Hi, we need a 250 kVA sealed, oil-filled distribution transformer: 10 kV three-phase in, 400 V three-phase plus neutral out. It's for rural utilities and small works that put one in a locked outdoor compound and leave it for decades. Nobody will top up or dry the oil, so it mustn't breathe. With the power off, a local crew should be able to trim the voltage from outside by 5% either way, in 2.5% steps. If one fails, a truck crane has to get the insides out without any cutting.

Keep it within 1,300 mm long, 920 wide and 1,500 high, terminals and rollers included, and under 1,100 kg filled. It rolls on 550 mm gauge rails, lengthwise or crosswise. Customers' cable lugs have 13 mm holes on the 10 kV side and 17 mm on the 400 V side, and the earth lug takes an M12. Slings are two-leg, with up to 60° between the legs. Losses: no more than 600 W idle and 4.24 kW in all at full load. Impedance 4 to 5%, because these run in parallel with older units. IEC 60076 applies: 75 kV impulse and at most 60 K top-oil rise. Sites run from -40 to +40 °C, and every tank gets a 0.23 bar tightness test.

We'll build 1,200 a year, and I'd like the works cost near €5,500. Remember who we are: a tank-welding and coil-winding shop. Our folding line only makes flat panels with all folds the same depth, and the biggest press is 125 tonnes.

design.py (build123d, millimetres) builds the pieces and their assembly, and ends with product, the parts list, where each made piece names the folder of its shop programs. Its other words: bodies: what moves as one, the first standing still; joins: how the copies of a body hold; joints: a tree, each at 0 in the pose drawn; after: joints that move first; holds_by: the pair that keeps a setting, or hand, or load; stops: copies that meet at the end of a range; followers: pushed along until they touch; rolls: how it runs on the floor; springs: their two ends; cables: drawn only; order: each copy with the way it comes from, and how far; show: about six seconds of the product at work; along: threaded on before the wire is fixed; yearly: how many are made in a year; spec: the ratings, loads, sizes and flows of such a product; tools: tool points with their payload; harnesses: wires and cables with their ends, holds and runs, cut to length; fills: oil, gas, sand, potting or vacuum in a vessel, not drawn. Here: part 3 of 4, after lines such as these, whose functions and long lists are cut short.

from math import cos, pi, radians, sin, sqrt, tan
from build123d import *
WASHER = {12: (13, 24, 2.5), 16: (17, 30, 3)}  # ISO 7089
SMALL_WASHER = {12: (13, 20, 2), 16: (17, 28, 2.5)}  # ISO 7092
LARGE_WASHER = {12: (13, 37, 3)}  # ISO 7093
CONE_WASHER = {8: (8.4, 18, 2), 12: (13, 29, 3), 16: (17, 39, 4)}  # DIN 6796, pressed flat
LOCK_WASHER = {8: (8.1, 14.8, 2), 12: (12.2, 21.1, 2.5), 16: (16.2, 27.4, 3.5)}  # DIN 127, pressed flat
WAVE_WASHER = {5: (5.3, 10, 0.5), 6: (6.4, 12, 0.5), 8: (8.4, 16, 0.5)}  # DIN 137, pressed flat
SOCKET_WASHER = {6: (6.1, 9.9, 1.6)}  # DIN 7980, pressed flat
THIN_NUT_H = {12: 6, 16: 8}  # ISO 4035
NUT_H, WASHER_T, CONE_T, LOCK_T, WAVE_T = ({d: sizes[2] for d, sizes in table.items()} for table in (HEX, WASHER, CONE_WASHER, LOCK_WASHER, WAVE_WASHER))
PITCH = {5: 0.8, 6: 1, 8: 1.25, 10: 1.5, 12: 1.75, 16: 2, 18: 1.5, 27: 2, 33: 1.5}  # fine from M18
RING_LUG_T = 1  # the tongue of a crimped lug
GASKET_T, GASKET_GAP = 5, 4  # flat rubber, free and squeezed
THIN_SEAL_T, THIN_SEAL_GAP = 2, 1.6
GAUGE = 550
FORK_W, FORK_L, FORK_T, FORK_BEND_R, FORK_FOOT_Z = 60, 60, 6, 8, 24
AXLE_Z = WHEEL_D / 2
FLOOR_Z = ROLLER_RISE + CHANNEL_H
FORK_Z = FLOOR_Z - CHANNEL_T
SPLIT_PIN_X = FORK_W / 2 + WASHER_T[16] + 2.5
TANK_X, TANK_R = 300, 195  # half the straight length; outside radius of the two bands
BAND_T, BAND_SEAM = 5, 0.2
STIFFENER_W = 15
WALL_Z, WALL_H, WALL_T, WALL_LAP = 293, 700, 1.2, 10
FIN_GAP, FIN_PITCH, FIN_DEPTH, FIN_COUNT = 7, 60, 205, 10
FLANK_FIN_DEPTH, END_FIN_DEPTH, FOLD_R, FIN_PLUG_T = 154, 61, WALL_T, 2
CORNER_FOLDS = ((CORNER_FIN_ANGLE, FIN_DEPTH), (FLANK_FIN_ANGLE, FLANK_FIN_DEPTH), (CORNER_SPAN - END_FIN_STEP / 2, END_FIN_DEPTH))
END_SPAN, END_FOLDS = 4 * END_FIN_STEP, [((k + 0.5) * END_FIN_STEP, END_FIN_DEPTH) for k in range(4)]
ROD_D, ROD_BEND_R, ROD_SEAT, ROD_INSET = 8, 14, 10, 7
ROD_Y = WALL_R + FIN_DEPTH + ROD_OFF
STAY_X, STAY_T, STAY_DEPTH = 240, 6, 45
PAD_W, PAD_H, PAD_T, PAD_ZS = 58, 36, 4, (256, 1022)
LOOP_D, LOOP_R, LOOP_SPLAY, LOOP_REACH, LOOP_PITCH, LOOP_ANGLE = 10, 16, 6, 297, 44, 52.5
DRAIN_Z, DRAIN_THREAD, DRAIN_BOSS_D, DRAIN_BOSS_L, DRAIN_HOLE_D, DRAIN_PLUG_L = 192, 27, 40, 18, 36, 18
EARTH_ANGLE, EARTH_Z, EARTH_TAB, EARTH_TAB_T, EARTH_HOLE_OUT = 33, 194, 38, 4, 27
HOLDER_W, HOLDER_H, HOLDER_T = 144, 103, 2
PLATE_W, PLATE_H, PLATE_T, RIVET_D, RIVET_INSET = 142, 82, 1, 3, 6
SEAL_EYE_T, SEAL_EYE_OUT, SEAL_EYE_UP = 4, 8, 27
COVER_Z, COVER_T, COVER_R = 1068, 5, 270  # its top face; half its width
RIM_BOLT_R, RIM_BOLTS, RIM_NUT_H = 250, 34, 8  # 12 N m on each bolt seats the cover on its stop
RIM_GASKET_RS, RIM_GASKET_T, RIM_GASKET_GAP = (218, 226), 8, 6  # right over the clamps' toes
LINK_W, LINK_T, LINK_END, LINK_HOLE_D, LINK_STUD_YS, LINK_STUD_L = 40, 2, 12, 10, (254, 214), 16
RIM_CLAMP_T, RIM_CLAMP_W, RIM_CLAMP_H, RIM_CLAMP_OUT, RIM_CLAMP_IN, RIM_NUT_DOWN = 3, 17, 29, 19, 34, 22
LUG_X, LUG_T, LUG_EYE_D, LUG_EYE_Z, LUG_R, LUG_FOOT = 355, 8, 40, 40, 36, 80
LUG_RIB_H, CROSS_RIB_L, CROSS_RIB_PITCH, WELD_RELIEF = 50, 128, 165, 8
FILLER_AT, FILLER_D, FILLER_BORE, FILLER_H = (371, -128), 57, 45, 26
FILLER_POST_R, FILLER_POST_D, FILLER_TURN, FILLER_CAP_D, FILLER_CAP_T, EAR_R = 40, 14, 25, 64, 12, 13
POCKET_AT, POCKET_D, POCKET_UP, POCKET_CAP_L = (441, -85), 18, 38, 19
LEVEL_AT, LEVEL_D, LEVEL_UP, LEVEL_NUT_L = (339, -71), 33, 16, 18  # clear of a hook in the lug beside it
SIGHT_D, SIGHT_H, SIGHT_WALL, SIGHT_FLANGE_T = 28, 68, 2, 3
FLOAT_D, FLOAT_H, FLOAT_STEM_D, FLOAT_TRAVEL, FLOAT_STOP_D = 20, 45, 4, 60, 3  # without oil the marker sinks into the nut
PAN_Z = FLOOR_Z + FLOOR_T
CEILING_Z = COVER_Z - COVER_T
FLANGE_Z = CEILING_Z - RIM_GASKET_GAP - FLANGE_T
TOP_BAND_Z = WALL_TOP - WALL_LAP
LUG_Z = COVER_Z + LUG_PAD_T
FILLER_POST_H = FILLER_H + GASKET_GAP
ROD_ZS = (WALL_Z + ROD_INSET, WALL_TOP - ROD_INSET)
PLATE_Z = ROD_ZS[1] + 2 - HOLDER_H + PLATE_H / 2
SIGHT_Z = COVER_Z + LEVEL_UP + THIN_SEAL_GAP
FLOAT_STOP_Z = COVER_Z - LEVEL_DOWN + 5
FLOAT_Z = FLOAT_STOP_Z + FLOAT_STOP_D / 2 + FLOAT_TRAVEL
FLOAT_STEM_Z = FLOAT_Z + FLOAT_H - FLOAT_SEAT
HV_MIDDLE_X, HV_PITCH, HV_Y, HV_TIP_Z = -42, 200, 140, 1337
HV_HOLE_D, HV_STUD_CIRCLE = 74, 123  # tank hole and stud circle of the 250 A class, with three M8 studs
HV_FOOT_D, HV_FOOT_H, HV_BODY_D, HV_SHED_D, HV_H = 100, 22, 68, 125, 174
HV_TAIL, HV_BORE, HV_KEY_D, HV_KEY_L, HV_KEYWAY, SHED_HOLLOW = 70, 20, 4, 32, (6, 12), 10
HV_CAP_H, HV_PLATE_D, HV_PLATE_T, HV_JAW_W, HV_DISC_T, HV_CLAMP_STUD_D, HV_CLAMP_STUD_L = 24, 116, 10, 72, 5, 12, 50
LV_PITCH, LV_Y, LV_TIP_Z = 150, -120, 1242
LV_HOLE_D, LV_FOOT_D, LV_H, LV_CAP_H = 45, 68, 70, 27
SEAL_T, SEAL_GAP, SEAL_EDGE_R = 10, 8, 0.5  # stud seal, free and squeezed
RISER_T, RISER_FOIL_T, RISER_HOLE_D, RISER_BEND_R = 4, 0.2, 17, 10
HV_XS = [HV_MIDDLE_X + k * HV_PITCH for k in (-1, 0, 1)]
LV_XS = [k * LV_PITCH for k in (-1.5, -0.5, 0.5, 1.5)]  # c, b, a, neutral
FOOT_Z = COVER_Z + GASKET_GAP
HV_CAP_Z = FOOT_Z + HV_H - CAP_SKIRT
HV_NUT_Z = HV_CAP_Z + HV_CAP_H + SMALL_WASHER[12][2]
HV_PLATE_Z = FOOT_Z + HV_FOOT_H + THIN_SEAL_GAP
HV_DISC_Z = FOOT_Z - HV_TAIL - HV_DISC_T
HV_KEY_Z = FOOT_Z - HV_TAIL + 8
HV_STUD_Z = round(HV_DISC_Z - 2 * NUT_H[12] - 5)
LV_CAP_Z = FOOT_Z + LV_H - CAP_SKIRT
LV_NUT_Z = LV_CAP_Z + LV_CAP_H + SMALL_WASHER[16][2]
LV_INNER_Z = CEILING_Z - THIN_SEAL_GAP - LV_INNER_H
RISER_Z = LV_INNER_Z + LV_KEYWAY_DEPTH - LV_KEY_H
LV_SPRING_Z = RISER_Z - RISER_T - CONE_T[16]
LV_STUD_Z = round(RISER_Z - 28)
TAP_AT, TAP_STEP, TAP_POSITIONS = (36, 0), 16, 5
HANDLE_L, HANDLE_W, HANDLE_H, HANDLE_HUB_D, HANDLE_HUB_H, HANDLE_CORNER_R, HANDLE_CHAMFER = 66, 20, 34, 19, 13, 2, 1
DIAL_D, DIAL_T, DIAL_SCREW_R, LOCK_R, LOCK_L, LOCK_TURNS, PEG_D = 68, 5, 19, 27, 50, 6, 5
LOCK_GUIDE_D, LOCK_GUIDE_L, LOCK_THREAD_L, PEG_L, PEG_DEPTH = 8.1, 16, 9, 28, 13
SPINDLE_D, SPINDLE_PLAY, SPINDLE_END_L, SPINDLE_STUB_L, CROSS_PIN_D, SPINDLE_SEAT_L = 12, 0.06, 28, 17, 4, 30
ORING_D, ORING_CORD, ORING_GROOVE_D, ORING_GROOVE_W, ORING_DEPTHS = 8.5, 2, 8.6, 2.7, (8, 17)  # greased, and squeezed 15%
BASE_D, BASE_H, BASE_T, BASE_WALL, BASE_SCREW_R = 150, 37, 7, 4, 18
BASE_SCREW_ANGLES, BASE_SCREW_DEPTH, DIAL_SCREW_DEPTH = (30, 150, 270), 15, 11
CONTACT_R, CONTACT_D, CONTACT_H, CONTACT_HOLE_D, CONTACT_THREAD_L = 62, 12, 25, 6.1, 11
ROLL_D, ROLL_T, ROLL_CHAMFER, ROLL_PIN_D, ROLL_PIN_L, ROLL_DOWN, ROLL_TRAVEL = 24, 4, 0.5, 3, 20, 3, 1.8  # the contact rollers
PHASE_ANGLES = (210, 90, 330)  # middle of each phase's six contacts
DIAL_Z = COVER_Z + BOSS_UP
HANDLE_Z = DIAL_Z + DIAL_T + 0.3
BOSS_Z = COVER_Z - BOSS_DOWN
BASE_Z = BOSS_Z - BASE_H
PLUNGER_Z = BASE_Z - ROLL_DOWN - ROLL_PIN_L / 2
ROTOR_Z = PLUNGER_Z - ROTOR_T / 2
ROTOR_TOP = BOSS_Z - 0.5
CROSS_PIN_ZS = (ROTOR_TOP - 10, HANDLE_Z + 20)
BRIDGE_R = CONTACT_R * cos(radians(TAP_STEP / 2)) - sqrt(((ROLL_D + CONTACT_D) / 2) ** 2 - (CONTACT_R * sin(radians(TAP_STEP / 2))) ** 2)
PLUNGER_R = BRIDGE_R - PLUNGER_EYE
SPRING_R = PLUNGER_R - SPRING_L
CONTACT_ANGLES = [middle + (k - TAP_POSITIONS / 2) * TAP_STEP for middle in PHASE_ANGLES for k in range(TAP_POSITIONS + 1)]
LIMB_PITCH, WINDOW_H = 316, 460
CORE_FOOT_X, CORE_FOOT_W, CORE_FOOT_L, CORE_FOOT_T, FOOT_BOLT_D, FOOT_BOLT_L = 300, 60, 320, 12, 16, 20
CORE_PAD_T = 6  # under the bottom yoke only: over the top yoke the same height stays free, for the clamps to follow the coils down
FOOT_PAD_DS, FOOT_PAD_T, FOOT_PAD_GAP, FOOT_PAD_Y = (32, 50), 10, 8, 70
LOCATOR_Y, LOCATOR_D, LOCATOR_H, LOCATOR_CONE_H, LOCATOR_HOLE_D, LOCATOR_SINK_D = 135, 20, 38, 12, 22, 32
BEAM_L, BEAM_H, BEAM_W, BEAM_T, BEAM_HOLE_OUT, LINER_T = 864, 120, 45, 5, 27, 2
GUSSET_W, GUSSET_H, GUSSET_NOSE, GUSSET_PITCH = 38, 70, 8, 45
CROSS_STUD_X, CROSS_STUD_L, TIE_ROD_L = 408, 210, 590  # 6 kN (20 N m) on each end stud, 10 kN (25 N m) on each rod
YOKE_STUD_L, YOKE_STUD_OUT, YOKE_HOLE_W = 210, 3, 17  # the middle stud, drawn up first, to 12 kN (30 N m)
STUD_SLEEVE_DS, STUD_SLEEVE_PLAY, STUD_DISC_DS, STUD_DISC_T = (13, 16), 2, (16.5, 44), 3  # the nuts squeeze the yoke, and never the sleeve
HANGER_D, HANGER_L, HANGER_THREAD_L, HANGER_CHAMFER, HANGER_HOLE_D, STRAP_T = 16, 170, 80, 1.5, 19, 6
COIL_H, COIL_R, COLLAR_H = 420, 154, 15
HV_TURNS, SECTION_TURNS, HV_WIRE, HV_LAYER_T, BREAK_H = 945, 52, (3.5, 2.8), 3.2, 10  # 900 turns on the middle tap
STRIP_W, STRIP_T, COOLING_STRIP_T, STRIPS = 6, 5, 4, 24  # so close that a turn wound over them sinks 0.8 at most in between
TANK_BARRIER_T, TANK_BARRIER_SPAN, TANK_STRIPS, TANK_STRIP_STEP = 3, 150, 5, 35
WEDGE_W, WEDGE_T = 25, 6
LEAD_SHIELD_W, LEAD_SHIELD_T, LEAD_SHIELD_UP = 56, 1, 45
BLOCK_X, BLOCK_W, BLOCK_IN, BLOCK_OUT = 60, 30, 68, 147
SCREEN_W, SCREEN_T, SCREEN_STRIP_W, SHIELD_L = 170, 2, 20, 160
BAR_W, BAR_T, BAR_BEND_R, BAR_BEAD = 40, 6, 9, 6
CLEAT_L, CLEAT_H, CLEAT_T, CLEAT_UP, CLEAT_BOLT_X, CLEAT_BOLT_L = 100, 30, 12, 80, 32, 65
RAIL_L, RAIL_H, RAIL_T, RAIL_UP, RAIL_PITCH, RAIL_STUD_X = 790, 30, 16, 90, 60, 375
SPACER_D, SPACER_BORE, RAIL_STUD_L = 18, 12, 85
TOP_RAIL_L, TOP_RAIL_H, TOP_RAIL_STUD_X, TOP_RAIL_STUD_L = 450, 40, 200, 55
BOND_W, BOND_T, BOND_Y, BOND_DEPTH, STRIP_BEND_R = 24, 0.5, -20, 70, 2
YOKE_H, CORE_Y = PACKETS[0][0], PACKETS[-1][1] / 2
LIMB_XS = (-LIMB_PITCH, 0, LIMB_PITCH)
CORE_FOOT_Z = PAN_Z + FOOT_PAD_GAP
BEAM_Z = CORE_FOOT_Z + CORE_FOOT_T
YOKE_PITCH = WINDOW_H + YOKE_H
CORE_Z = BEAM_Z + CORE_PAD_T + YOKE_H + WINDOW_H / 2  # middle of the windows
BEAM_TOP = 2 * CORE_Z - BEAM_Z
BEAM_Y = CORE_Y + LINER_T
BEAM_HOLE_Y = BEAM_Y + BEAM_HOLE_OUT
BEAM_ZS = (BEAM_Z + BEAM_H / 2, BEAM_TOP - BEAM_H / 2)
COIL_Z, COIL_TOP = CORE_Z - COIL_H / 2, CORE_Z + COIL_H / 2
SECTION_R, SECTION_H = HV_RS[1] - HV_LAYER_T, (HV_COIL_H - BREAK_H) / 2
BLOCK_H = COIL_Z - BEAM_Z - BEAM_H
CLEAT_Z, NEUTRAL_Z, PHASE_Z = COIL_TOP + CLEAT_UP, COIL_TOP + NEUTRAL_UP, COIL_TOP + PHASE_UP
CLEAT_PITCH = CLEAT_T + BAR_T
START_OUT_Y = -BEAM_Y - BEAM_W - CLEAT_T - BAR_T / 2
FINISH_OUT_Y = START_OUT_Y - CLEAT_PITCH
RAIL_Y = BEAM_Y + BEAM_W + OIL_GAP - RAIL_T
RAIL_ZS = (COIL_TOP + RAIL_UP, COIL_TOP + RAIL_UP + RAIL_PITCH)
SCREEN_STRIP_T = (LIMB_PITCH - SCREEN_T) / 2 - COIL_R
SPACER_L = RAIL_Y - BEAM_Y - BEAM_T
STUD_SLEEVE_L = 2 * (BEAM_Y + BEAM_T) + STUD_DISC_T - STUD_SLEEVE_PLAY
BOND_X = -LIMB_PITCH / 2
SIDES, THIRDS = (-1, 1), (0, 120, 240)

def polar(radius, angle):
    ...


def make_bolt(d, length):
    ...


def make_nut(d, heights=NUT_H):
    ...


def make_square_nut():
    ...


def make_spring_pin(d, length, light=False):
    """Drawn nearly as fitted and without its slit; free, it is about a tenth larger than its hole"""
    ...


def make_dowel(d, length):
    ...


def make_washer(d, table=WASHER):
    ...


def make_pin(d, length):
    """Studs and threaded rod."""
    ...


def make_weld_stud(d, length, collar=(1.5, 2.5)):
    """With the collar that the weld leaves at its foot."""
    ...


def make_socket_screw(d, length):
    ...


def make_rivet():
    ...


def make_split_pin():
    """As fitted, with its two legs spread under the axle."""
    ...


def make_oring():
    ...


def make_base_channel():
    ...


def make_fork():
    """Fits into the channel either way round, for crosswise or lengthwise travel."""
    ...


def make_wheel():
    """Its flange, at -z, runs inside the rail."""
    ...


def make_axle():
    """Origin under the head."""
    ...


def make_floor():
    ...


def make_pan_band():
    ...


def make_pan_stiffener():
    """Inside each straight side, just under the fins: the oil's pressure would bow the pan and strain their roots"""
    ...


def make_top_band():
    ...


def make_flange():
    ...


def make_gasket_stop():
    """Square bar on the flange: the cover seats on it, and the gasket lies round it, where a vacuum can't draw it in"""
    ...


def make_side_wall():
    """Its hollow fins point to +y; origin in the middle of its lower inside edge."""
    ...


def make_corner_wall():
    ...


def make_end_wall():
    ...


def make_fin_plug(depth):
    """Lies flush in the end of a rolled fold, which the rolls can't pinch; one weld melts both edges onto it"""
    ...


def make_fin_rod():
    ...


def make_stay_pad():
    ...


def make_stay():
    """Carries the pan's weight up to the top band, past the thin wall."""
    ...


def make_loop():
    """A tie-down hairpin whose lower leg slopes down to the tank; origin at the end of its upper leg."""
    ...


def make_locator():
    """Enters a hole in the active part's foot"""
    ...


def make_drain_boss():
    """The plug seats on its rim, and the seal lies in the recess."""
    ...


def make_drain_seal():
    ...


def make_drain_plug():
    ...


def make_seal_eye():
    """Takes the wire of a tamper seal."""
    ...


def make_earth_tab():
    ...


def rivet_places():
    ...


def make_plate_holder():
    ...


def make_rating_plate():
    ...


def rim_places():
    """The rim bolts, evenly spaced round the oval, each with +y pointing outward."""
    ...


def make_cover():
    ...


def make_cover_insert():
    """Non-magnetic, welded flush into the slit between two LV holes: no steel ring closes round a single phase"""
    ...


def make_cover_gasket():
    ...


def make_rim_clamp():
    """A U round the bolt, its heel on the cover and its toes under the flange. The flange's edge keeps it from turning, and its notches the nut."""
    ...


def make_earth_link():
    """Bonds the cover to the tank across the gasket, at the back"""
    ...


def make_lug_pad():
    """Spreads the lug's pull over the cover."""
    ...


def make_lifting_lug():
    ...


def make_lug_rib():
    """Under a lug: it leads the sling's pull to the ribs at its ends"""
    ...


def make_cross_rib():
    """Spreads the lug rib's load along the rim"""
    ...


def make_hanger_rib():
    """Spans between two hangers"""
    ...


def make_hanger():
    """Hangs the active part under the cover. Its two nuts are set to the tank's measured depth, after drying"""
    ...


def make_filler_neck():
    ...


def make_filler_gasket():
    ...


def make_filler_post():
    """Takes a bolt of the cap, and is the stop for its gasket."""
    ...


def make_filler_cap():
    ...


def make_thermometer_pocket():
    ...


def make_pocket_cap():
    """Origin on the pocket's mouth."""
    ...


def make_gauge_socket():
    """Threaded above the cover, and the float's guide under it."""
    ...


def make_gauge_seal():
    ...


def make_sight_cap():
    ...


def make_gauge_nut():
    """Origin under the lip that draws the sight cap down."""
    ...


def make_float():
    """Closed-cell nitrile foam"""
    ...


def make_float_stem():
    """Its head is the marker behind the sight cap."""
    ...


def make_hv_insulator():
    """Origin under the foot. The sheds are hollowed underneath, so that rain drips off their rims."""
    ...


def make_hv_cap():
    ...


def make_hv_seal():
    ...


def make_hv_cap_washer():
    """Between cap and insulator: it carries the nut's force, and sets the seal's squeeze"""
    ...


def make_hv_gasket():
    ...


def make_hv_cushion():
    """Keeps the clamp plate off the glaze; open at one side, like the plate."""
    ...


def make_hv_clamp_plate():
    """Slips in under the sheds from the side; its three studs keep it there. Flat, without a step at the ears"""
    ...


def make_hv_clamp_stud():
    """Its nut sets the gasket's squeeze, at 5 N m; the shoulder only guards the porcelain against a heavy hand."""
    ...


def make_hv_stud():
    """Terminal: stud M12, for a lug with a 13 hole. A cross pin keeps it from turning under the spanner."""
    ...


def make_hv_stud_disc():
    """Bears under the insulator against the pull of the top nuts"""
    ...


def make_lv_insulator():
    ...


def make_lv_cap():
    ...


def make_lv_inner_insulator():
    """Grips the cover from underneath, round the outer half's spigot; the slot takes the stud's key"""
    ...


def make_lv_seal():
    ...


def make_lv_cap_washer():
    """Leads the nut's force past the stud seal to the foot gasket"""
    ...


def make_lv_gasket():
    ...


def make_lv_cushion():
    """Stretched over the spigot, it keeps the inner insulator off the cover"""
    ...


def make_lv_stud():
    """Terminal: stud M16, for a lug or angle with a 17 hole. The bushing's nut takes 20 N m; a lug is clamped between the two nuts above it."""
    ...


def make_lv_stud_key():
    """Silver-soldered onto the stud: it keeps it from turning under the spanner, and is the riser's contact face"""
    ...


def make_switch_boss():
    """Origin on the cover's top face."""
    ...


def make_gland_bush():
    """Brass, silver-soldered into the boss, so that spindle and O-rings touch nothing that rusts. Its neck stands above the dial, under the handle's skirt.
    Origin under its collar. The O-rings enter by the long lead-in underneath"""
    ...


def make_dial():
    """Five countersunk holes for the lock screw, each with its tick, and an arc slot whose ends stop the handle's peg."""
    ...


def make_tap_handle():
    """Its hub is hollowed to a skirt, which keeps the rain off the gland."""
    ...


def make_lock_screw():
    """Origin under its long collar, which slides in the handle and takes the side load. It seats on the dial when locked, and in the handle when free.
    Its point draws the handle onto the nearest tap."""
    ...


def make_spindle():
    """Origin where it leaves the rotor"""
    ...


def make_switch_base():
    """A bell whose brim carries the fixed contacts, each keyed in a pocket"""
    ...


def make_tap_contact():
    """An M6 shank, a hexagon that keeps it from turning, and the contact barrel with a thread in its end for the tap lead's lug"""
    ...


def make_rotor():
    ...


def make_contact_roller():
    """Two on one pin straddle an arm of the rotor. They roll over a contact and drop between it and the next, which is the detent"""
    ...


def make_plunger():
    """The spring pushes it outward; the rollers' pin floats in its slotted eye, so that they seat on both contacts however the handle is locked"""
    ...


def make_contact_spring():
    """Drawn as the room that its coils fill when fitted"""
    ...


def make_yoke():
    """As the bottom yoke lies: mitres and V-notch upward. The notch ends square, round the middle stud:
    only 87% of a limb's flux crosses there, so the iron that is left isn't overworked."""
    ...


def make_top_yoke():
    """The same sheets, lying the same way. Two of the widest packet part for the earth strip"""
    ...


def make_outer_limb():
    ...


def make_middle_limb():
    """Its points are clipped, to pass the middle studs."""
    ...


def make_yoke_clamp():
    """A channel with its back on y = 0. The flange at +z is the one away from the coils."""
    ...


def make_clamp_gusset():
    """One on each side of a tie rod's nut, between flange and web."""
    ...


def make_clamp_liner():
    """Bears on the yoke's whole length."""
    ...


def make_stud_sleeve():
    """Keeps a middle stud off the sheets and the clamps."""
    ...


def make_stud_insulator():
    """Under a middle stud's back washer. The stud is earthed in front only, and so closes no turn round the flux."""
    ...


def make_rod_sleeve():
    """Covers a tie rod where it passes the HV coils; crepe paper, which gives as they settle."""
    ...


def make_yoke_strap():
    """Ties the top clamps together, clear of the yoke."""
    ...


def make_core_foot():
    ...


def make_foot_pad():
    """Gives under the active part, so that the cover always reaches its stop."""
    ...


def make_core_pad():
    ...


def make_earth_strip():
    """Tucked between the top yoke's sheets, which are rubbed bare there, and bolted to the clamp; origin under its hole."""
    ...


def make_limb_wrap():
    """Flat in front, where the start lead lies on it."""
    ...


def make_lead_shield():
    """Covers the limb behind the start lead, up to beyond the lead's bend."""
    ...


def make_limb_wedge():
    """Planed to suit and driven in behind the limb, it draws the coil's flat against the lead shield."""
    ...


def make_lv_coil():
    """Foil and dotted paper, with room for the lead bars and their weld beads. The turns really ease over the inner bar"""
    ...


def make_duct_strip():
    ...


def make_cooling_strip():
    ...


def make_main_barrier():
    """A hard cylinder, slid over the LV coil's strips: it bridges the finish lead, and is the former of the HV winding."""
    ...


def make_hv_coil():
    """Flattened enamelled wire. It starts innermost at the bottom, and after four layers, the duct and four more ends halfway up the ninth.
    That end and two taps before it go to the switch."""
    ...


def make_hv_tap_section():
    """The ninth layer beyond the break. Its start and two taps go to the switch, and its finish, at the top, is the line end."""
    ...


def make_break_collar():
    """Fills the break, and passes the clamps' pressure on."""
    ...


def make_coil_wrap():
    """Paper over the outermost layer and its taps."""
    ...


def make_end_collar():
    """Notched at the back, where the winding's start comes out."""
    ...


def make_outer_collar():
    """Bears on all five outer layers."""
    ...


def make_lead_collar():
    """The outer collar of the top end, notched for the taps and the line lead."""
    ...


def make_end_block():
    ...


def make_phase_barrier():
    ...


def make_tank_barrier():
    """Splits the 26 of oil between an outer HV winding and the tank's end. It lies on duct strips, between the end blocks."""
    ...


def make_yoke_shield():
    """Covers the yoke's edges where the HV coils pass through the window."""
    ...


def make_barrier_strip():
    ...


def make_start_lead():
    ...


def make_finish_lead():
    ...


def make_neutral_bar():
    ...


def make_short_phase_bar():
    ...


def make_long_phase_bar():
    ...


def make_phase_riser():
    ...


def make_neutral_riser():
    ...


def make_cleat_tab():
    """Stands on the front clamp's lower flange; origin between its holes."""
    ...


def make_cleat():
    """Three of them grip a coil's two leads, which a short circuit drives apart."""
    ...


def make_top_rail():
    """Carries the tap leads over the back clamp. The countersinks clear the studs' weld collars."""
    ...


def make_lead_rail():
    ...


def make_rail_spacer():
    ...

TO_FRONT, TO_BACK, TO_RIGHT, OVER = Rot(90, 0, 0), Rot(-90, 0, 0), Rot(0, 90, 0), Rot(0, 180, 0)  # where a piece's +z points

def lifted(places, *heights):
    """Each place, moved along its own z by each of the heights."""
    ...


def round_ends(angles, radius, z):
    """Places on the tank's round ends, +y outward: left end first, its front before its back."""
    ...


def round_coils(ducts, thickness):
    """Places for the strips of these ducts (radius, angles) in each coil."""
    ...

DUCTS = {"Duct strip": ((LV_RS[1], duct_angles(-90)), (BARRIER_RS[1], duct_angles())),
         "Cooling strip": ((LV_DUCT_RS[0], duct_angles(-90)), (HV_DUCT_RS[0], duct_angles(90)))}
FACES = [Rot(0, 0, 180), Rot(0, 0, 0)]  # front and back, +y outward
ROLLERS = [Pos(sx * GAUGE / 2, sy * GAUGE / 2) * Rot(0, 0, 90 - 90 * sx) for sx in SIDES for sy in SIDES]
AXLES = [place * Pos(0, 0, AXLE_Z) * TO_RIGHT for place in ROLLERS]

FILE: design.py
LOOP_ROOT = sqrt(TANK_R**2 - ((LOOP_PITCH - LOOP_D) / 2) ** 2)
LOOPS = [place * Pos(side * LOOP_PITCH / 2, 0) for place in round_ends([LOOP_ANGLE], LOOP_ROOT, FLANGE_Z - LOOP_D / 2) for side in SIDES]
ENDS = [face * Pos(TANK_X, 0, WALL_Z + WALL_H / 2) for face in FACES]
CORNER_WALLS = [end * Rot(turn, 0, -90) for end in ENDS for turn in (0, 180)]  # every other one stands on its head
END_WALLS = [end * Rot(0, 0, -END_SPAN / 2) for end in ENDS]
ROUND_FOLDS = [(f"{name}-{k}", place * Rot(0, 0, angle) * Pos(TANK_R, 0), depth)
               for name, places, folds in (("Corner wall", CORNER_WALLS, CORNER_FOLDS), ("End wall", END_WALLS, END_FOLDS))
               for k, place in enumerate(places, 1) for angle, depth in folds]
FIN_PLUGS = {depth: [Pos(0, 0, side * (WALL_H - FIN_PLUG_T) / 2) * place for side in SIDES for _, place, deep in ROUND_FOLDS if deep == depth] for _, depth in CORNER_FOLDS}
DRAIN = Pos(0, -TANK_R, DRAIN_Z) * TO_FRONT
EARTH = round_ends([EARTH_ANGLE], TANK_R, EARTH_Z)[0]
EARTH_BOLT = EARTH * Pos(EARTH_TAB_T / 2, EARTH_HOLE_OUT) * TO_RIGHT
EARTH_LUG = EARTH_BOLT * OVER * Pos(0, 0, EARTH_TAB_T + WASHER_T[12])  # the earth wire goes between two washers
PLATE = Pos(0, -ROD_Y - ROD_D / 2, PLATE_Z) * TO_FRONT
RIM = rim_places()
LINK_STUDS = [Pos(0, y, z) * OVER for y, z in zip(LINK_STUD_YS, (CEILING_Z, FLANGE_Z))]
FILLER = Pos(*FILLER_AT, COVER_Z) * Rot(0, 0, FILLER_TURN)
FILLER_POSTS = [FILLER * Rot(0, 0, angle) * Pos(FILLER_POST_R, 0) for angle in THIRDS]
POCKET, LEVEL, TAP = Pos(*POCKET_AT, COVER_Z), Pos(*LEVEL_AT), Pos(*TAP_AT)
HV = [Pos(x, HV_Y) * Rot(0, 0, 90) for x in HV_XS]
HV_STUDS = [place * Rot(0, 0, angle) * Pos(HV_STUD_CIRCLE / 2, 0) for place in HV for angle in THIRDS]
LV = [Pos(x, LV_Y) for x in LV_XS]
DIAL_SCREWS = [TAP * Pos(side * DIAL_SCREW_R, 0, DIAL_Z + DIAL_T) for side in SIDES]
BASE_SCREWS = [TAP * Rot(0, 0, angle) * Pos(BASE_SCREW_R, 0, BOSS_Z - BASE_WALL) * OVER for angle in BASE_SCREW_ANGLES]
CONTACTS = [TAP * Rot(0, 0, angle) * Pos(CONTACT_R, 0, BASE_Z) for angle in CONTACT_ANGLES]
LUG_SCREWS = [place * Pos(0, 0, -CONTACT_H - RING_LUG_T) * OVER for place in CONTACTS]
BRIDGES = [TAP * Rot(0, 0, angle) * Pos(0, 0, PLUNGER_Z) for angle in PHASE_ANGLES]
COILS = [Pos(x, 0, COIL_Z) for x in LIMB_XS]
OUTER_COILS = [face * Pos(LIMB_PITCH, 0, COIL_Z) for face in FACES]
TANK_SPACERS = [place * Rot(0, 0, (k - TANK_STRIPS // 2) * TANK_STRIP_STEP) * Pos(COIL_R + STRIP_T / 2, 0, COIL_H / 2) for place in OUTER_COILS for k in range(TANK_STRIPS)]
BLOCKS = [Pos(x + sx * BLOCK_X, sy * (BLOCK_OUT + BLOCK_IN) / 2, CORE_Z + sz * (COIL_H + BLOCK_H) / 2) for sz in SIDES for x in LIMB_XS for sy in SIDES for sx in SIDES]
BEAMS = [face * Pos(0, BEAM_Y, z) * turn for z, turn in zip(BEAM_ZS, (OVER, Rot())) for face in FACES]
BEAM_BOLTS = [face * Pos(side * CORE_FOOT_X, BEAM_HOLE_Y) for face in FACES for side in SIDES]
GUSSETS = [place * Pos((sx * LIMB_PITCH + side * GUSSET_PITCH) / 2, BEAM_T, BEAM_T - BEAM_H / 2) for place in BEAMS for sx in SIDES for side in SIDES]
HANGER_NUTS = [place * Pos(0, 0, z) * turn for z, turn in ((BEAM_TOP + STRAP_T, Rot()), (BEAM_TOP - BEAM_T, OVER)) for place in BEAM_BOLTS]
CROSS_STUDS = [Pos(sx * CROSS_STUD_X, 0, CORE_Z + sz * YOKE_PITCH / 2) for sz in SIDES for sx in SIDES]
CROSS_NUTS = [place * turn * Pos(0, 0, BEAM_Y + BEAM_T) for place in CROSS_STUDS for turn in (TO_FRONT, TO_BACK)]
YOKE_FRONTS, YOKE_BACKS = ([Pos(0, 0, CORE_Z + sz * YOKE_PITCH / 2) * turn * Pos(0, 0, BEAM_Y + BEAM_T) for sz in SIDES] for turn in (TO_FRONT, TO_BACK))
YOKE_SEATS = YOKE_FRONTS + lifted(YOKE_BACKS, STUD_DISC_T)
YOKE_NUT_UP = LARGE_WASHER[12][2] + CONE_T[12]
WINDOWS = [Pos(side * LIMB_PITCH / 2, 0, CORE_Z) for side in SIDES]
TIE_RODS = [Pos(sx * LIMB_PITCH / 2, sy * BEAM_HOLE_Y, CORE_Z) for sy in SIDES for sx in SIDES]
TIE_NUTS = [place * turn * Pos(0, 0, COIL_H / 2 + BLOCK_H + BEAM_T) for turn in (OVER, Rot()) for place in TIE_RODS]
BOND = Pos(BOND_X, -BEAM_HOLE_Y, BEAM_TOP)
PHASE_BAR_Y, NEUTRAL_BAR_Y = FINISH_OUT_Y - BAR_T, START_OUT_Y - BAR_T
LAPS = [Pos(x, y - BAR_T / 2, z) * TO_FRONT for x, (y, z) in zip(LV_XS, 3 * [(PHASE_BAR_Y, PHASE_Z)] + [(NEUTRAL_BAR_Y, NEUTRAL_Z)])]
RAIL_STUDS = [Pos(side * RAIL_STUD_X, BEAM_Y + BEAM_T, z) * TO_BACK for z in RAIL_ZS for side in SIDES]
RAIL_OUT = SPACER_L + RAIL_T
TOP_RAIL_STUDS = [Pos(side * TOP_RAIL_STUD_X, BEAM_HOLE_Y, BEAM_TOP) for side in SIDES]
CLEATS = [Pos(x, -BEAM_Y - BEAM_W, CLEAT_Z) * TO_FRONT for x in LIMB_XS]
CLEAT_BOLTS = [place * Pos(side * CLEAT_BOLT_X, 0) for place in CLEATS for side in SIDES]
CLEAT_OUT = 2 * CLEAT_PITCH + CLEAT_T
SQUEEZE = (GASKET_T - GASKET_GAP) / 2  # rubber is drawn free, into both faces that press it
SEAL_SQUEEZE = (SEAL_T - SEAL_GAP) / 2
THIN_SQUEEZE = (THIN_SEAL_T - THIN_SEAL_GAP) / 2

if __name__ == "__main__":
    nut = {d: make_nut(d) for d in (6, 8, 12, 16)}
    washer, cone_washer, lock_washer, wave_washer = ({d: make_washer(d, table) for d in table} for table in (WASHER, CONE_WASHER, LOCK_WASHER, WAVE_WASHER))

    def put(piece, places):
        return [place * piece for place in places]

    assembly = Compound(children=[
        Pos(0, 0, FLOOR_Z) * make_floor(),  # Floor-1
        *put(make_base_channel(), [Pos(side * GAUGE / 2, 0, FLOOR_Z) for side in SIDES]),  # Base channel
        *put(make_locator(), [Pos(sx * CORE_FOOT_X, sy * LOCATOR_Y, PAN_Z) for sx in SIDES for sy in SIDES]),  # Locator
        Pos(0, 0, PAN_Z) * make_pan_band(),  # Pan band-1
        *put(make_pan_stiffener(), [face * Pos(0, TANK_R - BAND_T - STIFFENER_W / 2, WALL_Z - STIFFENER_W / 2) for face in FACES]),  # Pan stiffener
        Pos(0, 0, TOP_BAND_Z) * make_top_band(),  # Top band-1
        Pos(0, 0, FLANGE_Z) * make_flange(),  # Flange-1
        *put(make_gasket_stop(), [face * Pos(TANK_X, 0, CEILING_Z - RIM_GASKET_GAP / 2) for face in FACES]),  # Gasket stop
        *put(make_side_wall(), [face * Pos(0, TANK_R, WALL_Z) for face in FACES]),  # Side wall
        *put(make_corner_wall(), CORNER_WALLS),  # Corner wall
        *put(make_end_wall(), END_WALLS),  # End wall
        *put(make_fin_plug(FIN_DEPTH), FIN_PLUGS[FIN_DEPTH]),  # Corner fin plug
        *put(make_fin_plug(FLANK_FIN_DEPTH), FIN_PLUGS[FLANK_FIN_DEPTH]),  # Flank fin plug
        *put(make_fin_plug(END_FIN_DEPTH), FIN_PLUGS[END_FIN_DEPTH]),  # End fin plug
        *put(make_fin_rod(), [face * Pos(0, ROD_Y, z) for face in FACES for z in ROD_ZS]),  # Fin rod
        *put(make_stay_pad(), [face * Pos(side * STAY_X, TANK_R, z) for z in PAD_ZS for face in FACES for side in SIDES]),  # Stay pad
        *put(make_stay(), [face * Pos(side * STAY_X, TANK_R + PAD_T, PAD_ZS[0] - 12) for face in FACES for side in SIDES]),  # Stay
        *put(make_loop(), LOOPS),  # Loop
        DRAIN * make_drain_boss(),  # Drain boss-1
        DRAIN * Pos(0, 0, DRAIN_BOSS_L - THIN_SEAL_GAP - THIN_SQUEEZE) * make_drain_seal(),  # Drain seal-1
        DRAIN * Pos(0, 0, DRAIN_BOSS_L) * make_drain_plug(),  # Drain plug-1
        *put(make_seal_eye(), [DRAIN * Pos(0, SEAL_EYE_UP), TAP * Pos(DIAL_D / 2 + 9, -5, COVER_Z)]),  # Seal eye
        EARTH * make_earth_tab(),  # Earth tab-1
        EARTH_BOLT * make_bolt(12, 35),  # Earth bolt-1
        *put(washer[12], lifted([EARTH_LUG], -WASHER_T[12], 0)),  # Earth washer
        EARTH_LUG * Pos(0, 0, WASHER_T[12]) * lock_washer[12],  # Earth lock washer-1
        EARTH_LUG * Pos(0, 0, WASHER_T[12] + LOCK_T[12]) * nut[12],  # Earth nut-1
        PLATE * make_plate_holder(),  # Plate holder-1
        PLATE * Pos(0, 0, HOLDER_T) * make_rating_plate(),  # Rating plate-1
        *put(make_rivet(), [PLATE * place * Pos(0, 0, HOLDER_T + PLATE_T) for place in rivet_places()]),  # Plate rivet

        *put(make_fork(), lifted(ROLLERS, FORK_Z)),  # Fork
        *put(make_wheel(), AXLES),  # Wheel
        *put(make_axle(), lifted(AXLES, -FORK_W / 2)),  # Axle
        *put(washer[16], lifted(AXLES, FORK_W / 2)),  # Axle washer
        *put(make_split_pin(), [place * Pos(SPLIT_PIN_X, 0, AXLE_Z) for place in ROLLERS]),  # Split pin
        *put(washer[12], lifted(ROLLERS, FLOOR_Z)),  # Fork washer
        *put(lock_washer[12], lifted(ROLLERS, FLOOR_Z + WASHER_T[12])),  # Fork lock washer
        *put(make_bolt(12, 30), lifted(ROLLERS, FLOOR_Z + WASHER_T[12] + LOCK_T[12])),  # Fork bolt
        *put(nut[12], lifted(ROLLERS, FORK_Z - FORK_T - NUT_H[12])),  # Fork nut

        Pos(0, 0, CEILING_Z) * make_cover(),  # Cover-1
        *put(make_cover_insert(), [place * Pos(LV_PITCH / 2, 0, CEILING_Z) for place in LV[:3]]),  # Cover insert
        Pos(0, 0, CEILING_Z - (RIM_GASKET_T + RIM_GASKET_GAP) / 2) * make_cover_gasket(),  # Cover gasket-1
        *put(make_rim_clamp(), lifted(RIM, CEILING_Z)),  # Rim clamp
        *put(make_bolt(10, 40), lifted(RIM, COVER_Z)),  # Rim bolt
        *put(make_square_nut(), lifted(RIM, CEILING_Z - RIM_NUT_DOWN - RIM_NUT_H)),  # Rim nut
        *put(make_weld_stud(8, LINK_STUD_L, (0.5, 0.8)), LINK_STUDS),  # Link stud
        Pos(0, 0, CEILING_Z) * make_earth_link(),  # Earth link-1
        *put(cone_washer[8], lifted(LINK_STUDS, LINK_T)),  # Link washer
        *put(nut[8], lifted(LINK_STUDS, LINK_T + CONE_T[8])),  # Link nut

        *put(make_lug_pad(), [Pos(side * LUG_X, 0, COVER_Z) for side in SIDES]),  # Lug pad
        *put(make_lifting_lug(), [Pos(side * LUG_X, 0, LUG_Z) for side in SIDES]),  # Lifting lug
        *put(make_lug_rib(), [face * Pos(CORE_FOOT_X + CROSS_RIB_PITCH / 2, 0, CEILING_Z) for face in FACES]),  # Lug rib
        *put(make_cross_rib(), [face * Pos(CORE_FOOT_X + CROSS_RIB_PITCH, 0, CEILING_Z) for face in FACES]),  # Cross rib
        *put(make_hanger_rib(), [face * Pos(CORE_FOOT_X, 0, CEILING_Z) for face in FACES]),  # Hanger rib
        *put(make_hanger(), [place * OVER for place in lifted(BEAM_BOLTS, CEILING_Z)]),  # Hanger
        FILLER * make_filler_neck(),  # Filler neck-1
        FILLER * Pos(0, 0, FILLER_H - 2 * SQUEEZE) * make_filler_gasket(),  # Filler gasket-1
        FILLER * Pos(0, 0, FILLER_POST_H) * make_filler_cap(),  # Filler cap-1
        *put(make_filler_post(), FILLER_POSTS),  # Filler post
        *put(wave_washer[8], lifted(FILLER_POSTS, FILLER_POST_H + FILLER_CAP_T)),  # Filler washer
        *put(make_bolt(8, 25), lifted(FILLER_POSTS, FILLER_POST_H + FILLER_CAP_T + WAVE_T[8])),  # Filler bolt
        POCKET * make_thermometer_pocket(),  # Thermometer pocket-1
        POCKET * Pos(0, 0, POCKET_UP) * make_pocket_cap(),  # Pocket cap-1
        LEVEL * Pos(0, 0, COVER_Z) * make_gauge_socket(),  # Gauge socket-1
        LEVEL * Pos(0, 0, COVER_Z + LEVEL_UP - THIN_SQUEEZE) * make_gauge_seal(),  # Gauge seal-1
        LEVEL * Pos(0, 0, SIGHT_Z) * make_sight_cap(),  # Sight cap-1
        LEVEL * Pos(0, 0, SIGHT_Z + SIGHT_FLANGE_T) * make_gauge_nut(),  # Gauge nut-1
        LEVEL * Pos(0, 0, FLOAT_Z) * make_float(),  # Float-1
        LEVEL * Pos(0, 0, FLOAT_STEM_Z) * make_float_stem(),  # Float stem-1
        LEVEL * Pos(-16, 0, FLOAT_STOP_Z) * TO_RIGHT * make_spring_pin(FLOAT_STOP_D, 32),  # Float stop-1

        *put(make_hv_gasket(), lifted(HV, COVER_Z - SQUEEZE)),  # HV gasket
        *put(make_hv_insulator(), lifted(HV, FOOT_Z)),  # HV insulator
        *put(make_hv_cushion(), [place * Rot(0, 0, 120) for place in lifted(HV, FOOT_Z + HV_FOOT_H - THIN_SQUEEZE)]),  # HV cushion
        *put(make_hv_clamp_plate(), [place * Pos(0, 0, HV_PLATE_Z) * Rot(0, 0, 120) for place in HV]),  # HV clamp plate
        *put(make_hv_clamp_stud(), lifted(HV_STUDS, COVER_Z)),  # HV clamp stud
        *put(lock_washer[8], lifted(HV_STUDS, HV_PLATE_Z + HV_PLATE_T)),  # HV clamp washer
        *put(nut[8], lifted(HV_STUDS, HV_PLATE_Z + HV_PLATE_T + LOCK_T[8])),  # HV clamp nut
        *put(make_hv_stud(), lifted(HV, HV_STUD_Z)),  # HV stud
        *put(make_spring_pin(HV_KEY_D, HV_KEY_L), [place * Pos(-HV_KEY_L / 2, 0, HV_KEY_Z) * TO_RIGHT for place in HV]),  # HV stud key
        *put(make_hv_stud_disc(), lifted(HV, HV_DISC_Z)),  # HV stud disc
        *put(make_hv_seal(), lifted(HV, FOOT_Z + HV_H - SEAL_SQUEEZE)),  # HV seal
        *put(make_hv_cap_washer(), lifted(HV, FOOT_Z + HV_H)),  # HV cap washer
        *put(make_hv_cap(), lifted(HV, HV_CAP_Z)),  # HV cap
        *put(make_washer(12, SMALL_WASHER), lifted(HV, HV_CAP_Z + HV_CAP_H)),  # HV washer
        *put(nut[12], lifted(HV, HV_NUT_Z)),  # HV nut
        *put(make_nut(12, THIN_NUT_H), lifted(lifted(HV, HV_NUT_Z + NUT_H[12]), 0, THIN_NUT_H[12])),  # HV terminal nut
        *put(nut[12], lifted(HV, HV_DISC_Z - NUT_H[12], HV_DISC_Z - 2 * NUT_H[12] - RING_LUG_T)),  # HV inner nut

        *put(make_lv_gasket(), lifted(LV, COVER_Z - SQUEEZE)),  # LV gasket
        *put(make_lv_insulator(), lifted(LV, FOOT_Z)),  # LV insulator
        *put(make_lv_cushion(), lifted(LV, CEILING_Z - THIN_SEAL_GAP - THIN_SQUEEZE)),  # LV cushion
        *put(make_lv_inner_insulator(), lifted(LV, LV_INNER_Z)),  # LV inner insulator
        *put(make_lv_stud(), lifted(LV, LV_STUD_Z)),  # LV stud
        *put(make_lv_stud_key(), lifted(LV, RISER_Z)),  # LV stud key
        *put(make_lv_seal(), lifted(LV, FOOT_Z + LV_H - SEAL_SQUEEZE)),  # LV seal
        *put(make_lv_cap_washer(), lifted(LV, FOOT_Z + LV_H)),  # LV cap washer
        *put(make_lv_cap(), lifted(LV, LV_CAP_Z)),  # LV cap
        *put(make_washer(16, SMALL_WASHER), lifted(LV, LV_CAP_Z + LV_CAP_H)),  # LV washer
        *put(nut[16], lifted(LV, LV_NUT_Z)),  # LV nut
        *put(make_nut(16, THIN_NUT_H), lifted(lifted(LV, LV_NUT_Z + NUT_H[16]), 0, THIN_NUT_H[16])),  # LV terminal nut
        *put(nut[16], lifted(LV, LV_SPRING_Z - NUT_H[16])),  # LV inner nut
        *put(cone_washer[16], lifted(LV, LV_SPRING_Z)),  # LV spring washer

        TAP * Pos(0, 0, COVER_Z) * make_switch_boss(),  # Switch boss-1
        TAP * Pos(0, 0, DIAL_Z) * make_gland_bush(),  # Gland bush-1
        TAP * Pos(0, 0, DIAL_Z) * make_dial(),  # Dial-1
        *put(wave_washer[5], DIAL_SCREWS),  # Dial washer
        *put(make_bolt(5, 12), lifted(DIAL_SCREWS, WAVE_T[5])),  # Dial screw
        TAP * Pos(0, 0, HANDLE_Z) * make_tap_handle(),  # Tap handle-1
        TAP * Pos(0, -LOCK_R, DIAL_Z + DIAL_T) * make_lock_screw(),  # Lock screw-1
        TAP * Pos(0, LOCK_R, DIAL_Z + 1) * make_dowel(PEG_D, PEG_L),  # Stop peg-1
        TAP * Pos(0, 0, ROTOR_TOP) * make_spindle(),  # Spindle-1
        *put(make_oring(), [TAP * Pos(0, 0, DIAL_Z - depth) for depth in ORING_DEPTHS]),  # Spindle O-ring
        *put(make_spring_pin(CROSS_PIN_D, HANDLE_W, light=True), [TAP * Pos(-HANDLE_W / 2, 0, z) * TO_RIGHT for z in CROSS_PIN_ZS]),  # Cross pin
        TAP * Pos(0, 0, BASE_Z) * make_switch_base(),  # Switch base-1
        *put(make_washer(6, SOCKET_WASHER), BASE_SCREWS),  # Base washer
        *put(make_socket_screw(6, 16), lifted(BASE_SCREWS, SOCKET_WASHER[6][2])),  # Base screw
        *put(make_tap_contact(), CONTACTS),  # Tap contact
        *put(wave_washer[6], lifted(CONTACTS, BASE_T)),  # Contact washer
        *put(nut[6], lifted(CONTACTS, BASE_T + WAVE_T[6])),  # Contact nut
        *put(wave_washer[5], LUG_SCREWS),  # Lug washer
        *put(make_bolt(5, 10), lifted(LUG_SCREWS, WAVE_T[5])),  # Lug screw
        TAP * Pos(0, 0, ROTOR_Z) * make_rotor(),  # Rotor-1
        *put(make_contact_roller(), [place * Pos(BRIDGE_R, 0, z) for place in BRIDGES for z in (-ROLL_PIN_L / 2, ROLL_PIN_L / 2 - ROLL_T)]),  # Contact roller
        *put(make_dowel(ROLL_PIN_D, ROLL_PIN_L), [place * Pos(BRIDGE_R, 0, -ROLL_PIN_L / 2) for place in BRIDGES]),  # Roller pin
        *put(make_plunger(), [place * Pos(PLUNGER_R, 0) * TO_RIGHT for place in BRIDGES]),  # Plunger
        *put(make_contact_spring(), [place * Pos(SPRING_R, 0) * TO_RIGHT for place in BRIDGES]),  # Contact spring

        Pos(0, 0, CORE_Z - YOKE_PITCH / 2) * make_yoke(),  # Yoke-1
        Pos(0, 0, CORE_Z + YOKE_PITCH / 2) * OVER * make_top_yoke(),  # Top yoke-1
        *put(make_outer_limb(), [face * Pos(LIMB_PITCH, 0, CORE_Z) for face in FACES]),  # Outer limb
        Pos(0, 0, CORE_Z) * make_middle_limb(),  # Middle limb-1
        *put(make_yoke_clamp(), BEAMS),  # Yoke clamp
        *put(make_clamp_gusset(), GUSSETS),  # Clamp gusset
        *put(make_clamp_liner(), [place * Pos(0, -LINER_T / 2) for place in BEAMS]),  # Clamp liner
        *put(make_stud_sleeve(), lifted(YOKE_FRONTS, -STUD_SLEEVE_L)),  # Stud sleeve
        *put(make_pin(12, YOKE_STUD_L), lifted(YOKE_FRONTS, YOKE_NUT_UP + NUT_H[12] + YOKE_STUD_OUT)),  # Yoke stud
        *put(make_stud_insulator(), YOKE_BACKS),  # Stud insulator
        *put(make_washer(12, LARGE_WASHER), YOKE_SEATS),  # Yoke washer
        *put(cone_washer[12], lifted(YOKE_SEATS, LARGE_WASHER[12][2])),  # Yoke spring washer
        *put(nut[12], lifted(YOKE_SEATS, YOKE_NUT_UP)),  # Yoke nut
        *put(make_pin(16, CROSS_STUD_L), [place * TO_FRONT * Pos(0, 0, CROSS_STUD_L / 2) for place in CROSS_STUDS]),  # Cross stud
        *put(lock_washer[16], CROSS_NUTS),  # Cross washer
        *put(nut[16], lifted(CROSS_NUTS, LOCK_T[16])),  # Cross nut
        *put(make_pin(12, TIE_ROD_L), lifted(TIE_RODS, TIE_ROD_L / 2)),  # Tie rod
        *put(make_rod_sleeve(), lifted(TIE_RODS, -COIL_H / 2 - BLOCK_H)),  # Rod sleeve
        *put(washer[12], TIE_NUTS),  # Tie washer
        *put(nut[12], lifted(TIE_NUTS, WASHER_T[12])),  # Tie nut
        *put(make_nut(12, THIN_NUT_H), lifted(TIE_NUTS, WASHER_T[12] + NUT_H[12])),  # Tie lock nut
        *put(make_core_foot(), [Pos(side * CORE_FOOT_X, 0, CORE_FOOT_Z) for side in SIDES]),  # Core foot
        *put(make_foot_pad(), [Pos(sx * CORE_FOOT_X, sy * FOOT_PAD_Y, PAN_Z - (FOOT_PAD_T - FOOT_PAD_GAP) / 2) for sx in SIDES for sy in SIDES]),  # Foot pad
        *put(make_core_pad(), [Pos(side * CORE_FOOT_X, 0, BEAM_Z + CORE_PAD_T / 2) for side in SIDES]),  # Core pad
        *put(make_yoke_strap(), [Pos(side * CORE_FOOT_X, 0, BEAM_TOP) for side in SIDES]),  # Yoke strap
        *put(lock_washer[FOOT_BOLT_D], lifted(BEAM_BOLTS, BEAM_Z + BEAM_T)),  # Foot washer
        *put(make_bolt(FOOT_BOLT_D, FOOT_BOLT_L), lifted(BEAM_BOLTS, BEAM_Z + BEAM_T + LOCK_T[FOOT_BOLT_D])),  # Foot bolt
        *put(lock_washer[16], HANGER_NUTS),  # Hanger washer
        *put(nut[16], lifted(HANGER_NUTS, LOCK_T[16])),  # Hanger nut
        BOND * make_earth_strip(),  # Earth strip-1
        BOND * Pos(0, 0, BOND_T) * cone_washer[12],  # Strip washer-1
        BOND * Pos(0, 0, BOND_T + CONE_T[12]) * make_bolt(12, 25),  # Strip bolt-1
        BOND * Pos(0, 0, -BEAM_T - NUT_H[12]) * nut[12],  # Strip nut-1

        *put(make_limb_wrap(), COILS),  # Limb wrap
        *put(make_lead_shield(), [Pos(x, -CORE_Y - LEAD_SHIELD_T / 2, CORE_Z + LEAD_SHIELD_UP / 2) for x in LIMB_XS]),  # Lead shield
        *put(make_limb_wedge(), [Pos(x, CORE_Y + WEDGE_T / 2, CORE_Z) for x in LIMB_XS]),  # Limb wedge
        *put(make_lv_coil(), COILS),  # LV coil
        *put(make_duct_strip(), round_coils(DUCTS["Duct strip"], STRIP_T) + TANK_SPACERS),  # Duct strip
        *put(make_cooling_strip(), round_coils(DUCTS["Cooling strip"], COOLING_STRIP_T)),  # Cooling strip
        *put(make_main_barrier(), COILS),  # Main barrier
        *put(make_hv_coil(), lifted(COILS, COLLAR_H)),  # HV coil
        *put(make_break_collar(), lifted(COILS, COLLAR_H + SECTION_H)),  # Break collar
        *put(make_hv_tap_section(), lifted(COILS, COLLAR_H + SECTION_H + BREAK_H)),  # HV tap section
        *put(make_coil_wrap(), COILS),  # Coil wrap
        *put(make_end_collar(), lifted(COILS, 0, COIL_H - COLLAR_H)),  # End collar
        *put(make_outer_collar(), COILS),  # Outer collar
        *put(make_lead_collar(), lifted(COILS, COIL_H - COLLAR_H)),  # Lead collar
        *put(make_tank_barrier(), [place * Rot(0, 0, -TANK_BARRIER_SPAN / 2) for place in OUTER_COILS]),  # Tank barrier
        *put(make_end_block(), BLOCKS),  # End block
        *put(make_phase_barrier(), WINDOWS),  # Phase barrier
        *put(make_barrier_strip(), [place * Pos(side * (SCREEN_T + SCREEN_STRIP_T) / 2, 0) for place in WINDOWS for side in SIDES]),  # Barrier strip
        *put(make_yoke_shield(), [place * Pos(0, 0, side * (WINDOW_H - SCREEN_T) / 2) for side in SIDES for place in WINDOWS]),  # Yoke shield

        *put(make_start_lead(), COILS),  # Start lead
        *put(make_finish_lead(), COILS),  # Finish lead
        *put(make_cleat_tab(), CLEATS),  # Cleat tab
        *put(make_cleat(), lifted(CLEATS, 0, CLEAT_PITCH, 2 * CLEAT_PITCH)),  # Cleat
        *put(cone_washer[8], lifted(CLEAT_BOLTS, CLEAT_OUT)),  # Cleat washer
        *put(make_bolt(8, CLEAT_BOLT_L), lifted(CLEAT_BOLTS, CLEAT_OUT + CONE_T[8])),  # Cleat bolt
        *put(nut[8], lifted(CLEAT_BOLTS, -BEAM_T - NUT_H[8])),  # Cleat nut
        Pos(LV_XS[3], NEUTRAL_BAR_Y, NEUTRAL_Z) * make_neutral_bar(),  # Neutral bar-1
        *put(make_short_phase_bar(), [Pos(x, PHASE_BAR_Y, PHASE_Z) * face for x, face in zip(LV_XS, FACES)]),  # Short phase bar
        Pos(LV_XS[2], PHASE_BAR_Y, PHASE_Z) * make_long_phase_bar(),  # Long phase bar-1
        *put(make_phase_riser(), lifted(LV[:3], RISER_Z)),  # Phase riser
        LV[3] * Pos(0, 0, RISER_Z) * make_neutral_riser(),  # Neutral riser-1
        *put(washer[12], lifted(LAPS, -BAR_T - RISER_T - WASHER_T[12])),  # Lap washer
        *put(cone_washer[12], LAPS),  # Lap spring washer
        *put(make_bolt(12, 30), lifted(LAPS, CONE_T[12])),  # Lap bolt
        *put(nut[12], lifted(LAPS, -BAR_T - RISER_T - WASHER_T[12] - NUT_H[12])),  # Lap nut
        *put(make_lead_rail(), [Pos(0, RAIL_Y + RAIL_T / 2, z) for z in RAIL_ZS]),  # Lead rail
        *put(make_weld_stud(8, RAIL_STUD_L), RAIL_STUDS),  # Rail stud
        *put(make_rail_spacer(), RAIL_STUDS),  # Rail spacer
        *put(cone_washer[8], lifted(RAIL_STUDS, RAIL_OUT)),  # Rail washer
        *put(nut[8], lifted(RAIL_STUDS, RAIL_OUT + CONE_T[8])),  # Rail nut
        Pos(0, BEAM_HOLE_Y, BEAM_TOP) * make_top_rail(),  # Top rail-1
        *put(make_weld_stud(8, TOP_RAIL_STUD_L), TOP_RAIL_STUDS),  # Top rail stud
        *put(cone_washer[8], lifted(TOP_RAIL_STUDS, TOP_RAIL_H)),  # Top rail washer
        *put(nut[8], lifted(TOP_RAIL_STUDS, TOP_RAIL_H + CONE_T[8])),  # Top rail nut
    ])


# ---------------------------------------------------------------- the product
def the(name, *numbers):
    return [f"{name}-{number}" for number in numbers]


def each(name, last, first=1, step=1):
    return the(name, *range(first, last + 1, step))


def joined(how, these, those):
    """Shares the first copies out evenly among the second."""
    return [[copy, those[k * len(those) // len(these)], how] for k, copy in enumerate(these)]


def fit(copies, way=(0, 0, 1), travel=60):
    return {"put": [copies] if isinstance(copies, str) else copies, "from": list(way), "travel": travel}


def wound(name, *numbers):
    return {"put": the(name, *numbers), "in_place": "wound"}


def outward(name, places, travel=60, first=1):
    """One step for each copy, from its place's +y."""
    return [fit(f"{name}-{k}", [round(v, 6) for v in place.y_axis.direction], travel) for k, place in enumerate(places, first)]


def made(material, finish, *names, **more):
    return {name: {"folder": name.lower().replace(" ", "_"), "material": material, "finish": finish, **more} for name in names}


def bought(what, *names, **more):
    return {name: {"bought": what, **more} for name in names}


def thread(male, d, z0, z1, at=(0, 0)):
    return {"male": male, "d": d, "pitch": PITCH[d], "from": [*at, z0], "to": [*at, z1]}


def at_switch(radius, angle, z):
    x, y = polar(radius, angle)
    return [TAP_AT[0] + x, TAP_AT[1] + y, z]


def weld_stud(d, length, *names, plain=6):
    return bought(f"weld stud ISO 13918 M{d}x{length}", *names, material=STEEL, finish=GREY, threads=[thread(True, d, length, plain)])


GREY, PRIMER, GLAZE, BOARD, TIN = "#626566 paint", "#8a2f26 paint", "#f1efec glaze", "#a9763f plastic", "tin"
ZINC, BRIGHT_ZINC, YELLOW_ZINC, OLIVE_ZINC = "zinc steel", "#e2e1dd zinc steel", "#cdb98f zinc steel", "#979383 zinc steel"
STEEL, CORE_STEEL = "mild steel S235", "grain-oriented electrical steel"
BELOW, FRONT, BACK, LEFT, RIGHT = (0, 0, -1), (0, -1, 0), (0, 1, 0), (-1, 0, 0), (1, 0, 0)
PHASES = (1, 2, 3)
COVER, FLOOR, PAN, TOP_BAND = ["Cover-1"], ["Floor-1"], ["Pan band-1"], ["Top band-1"]
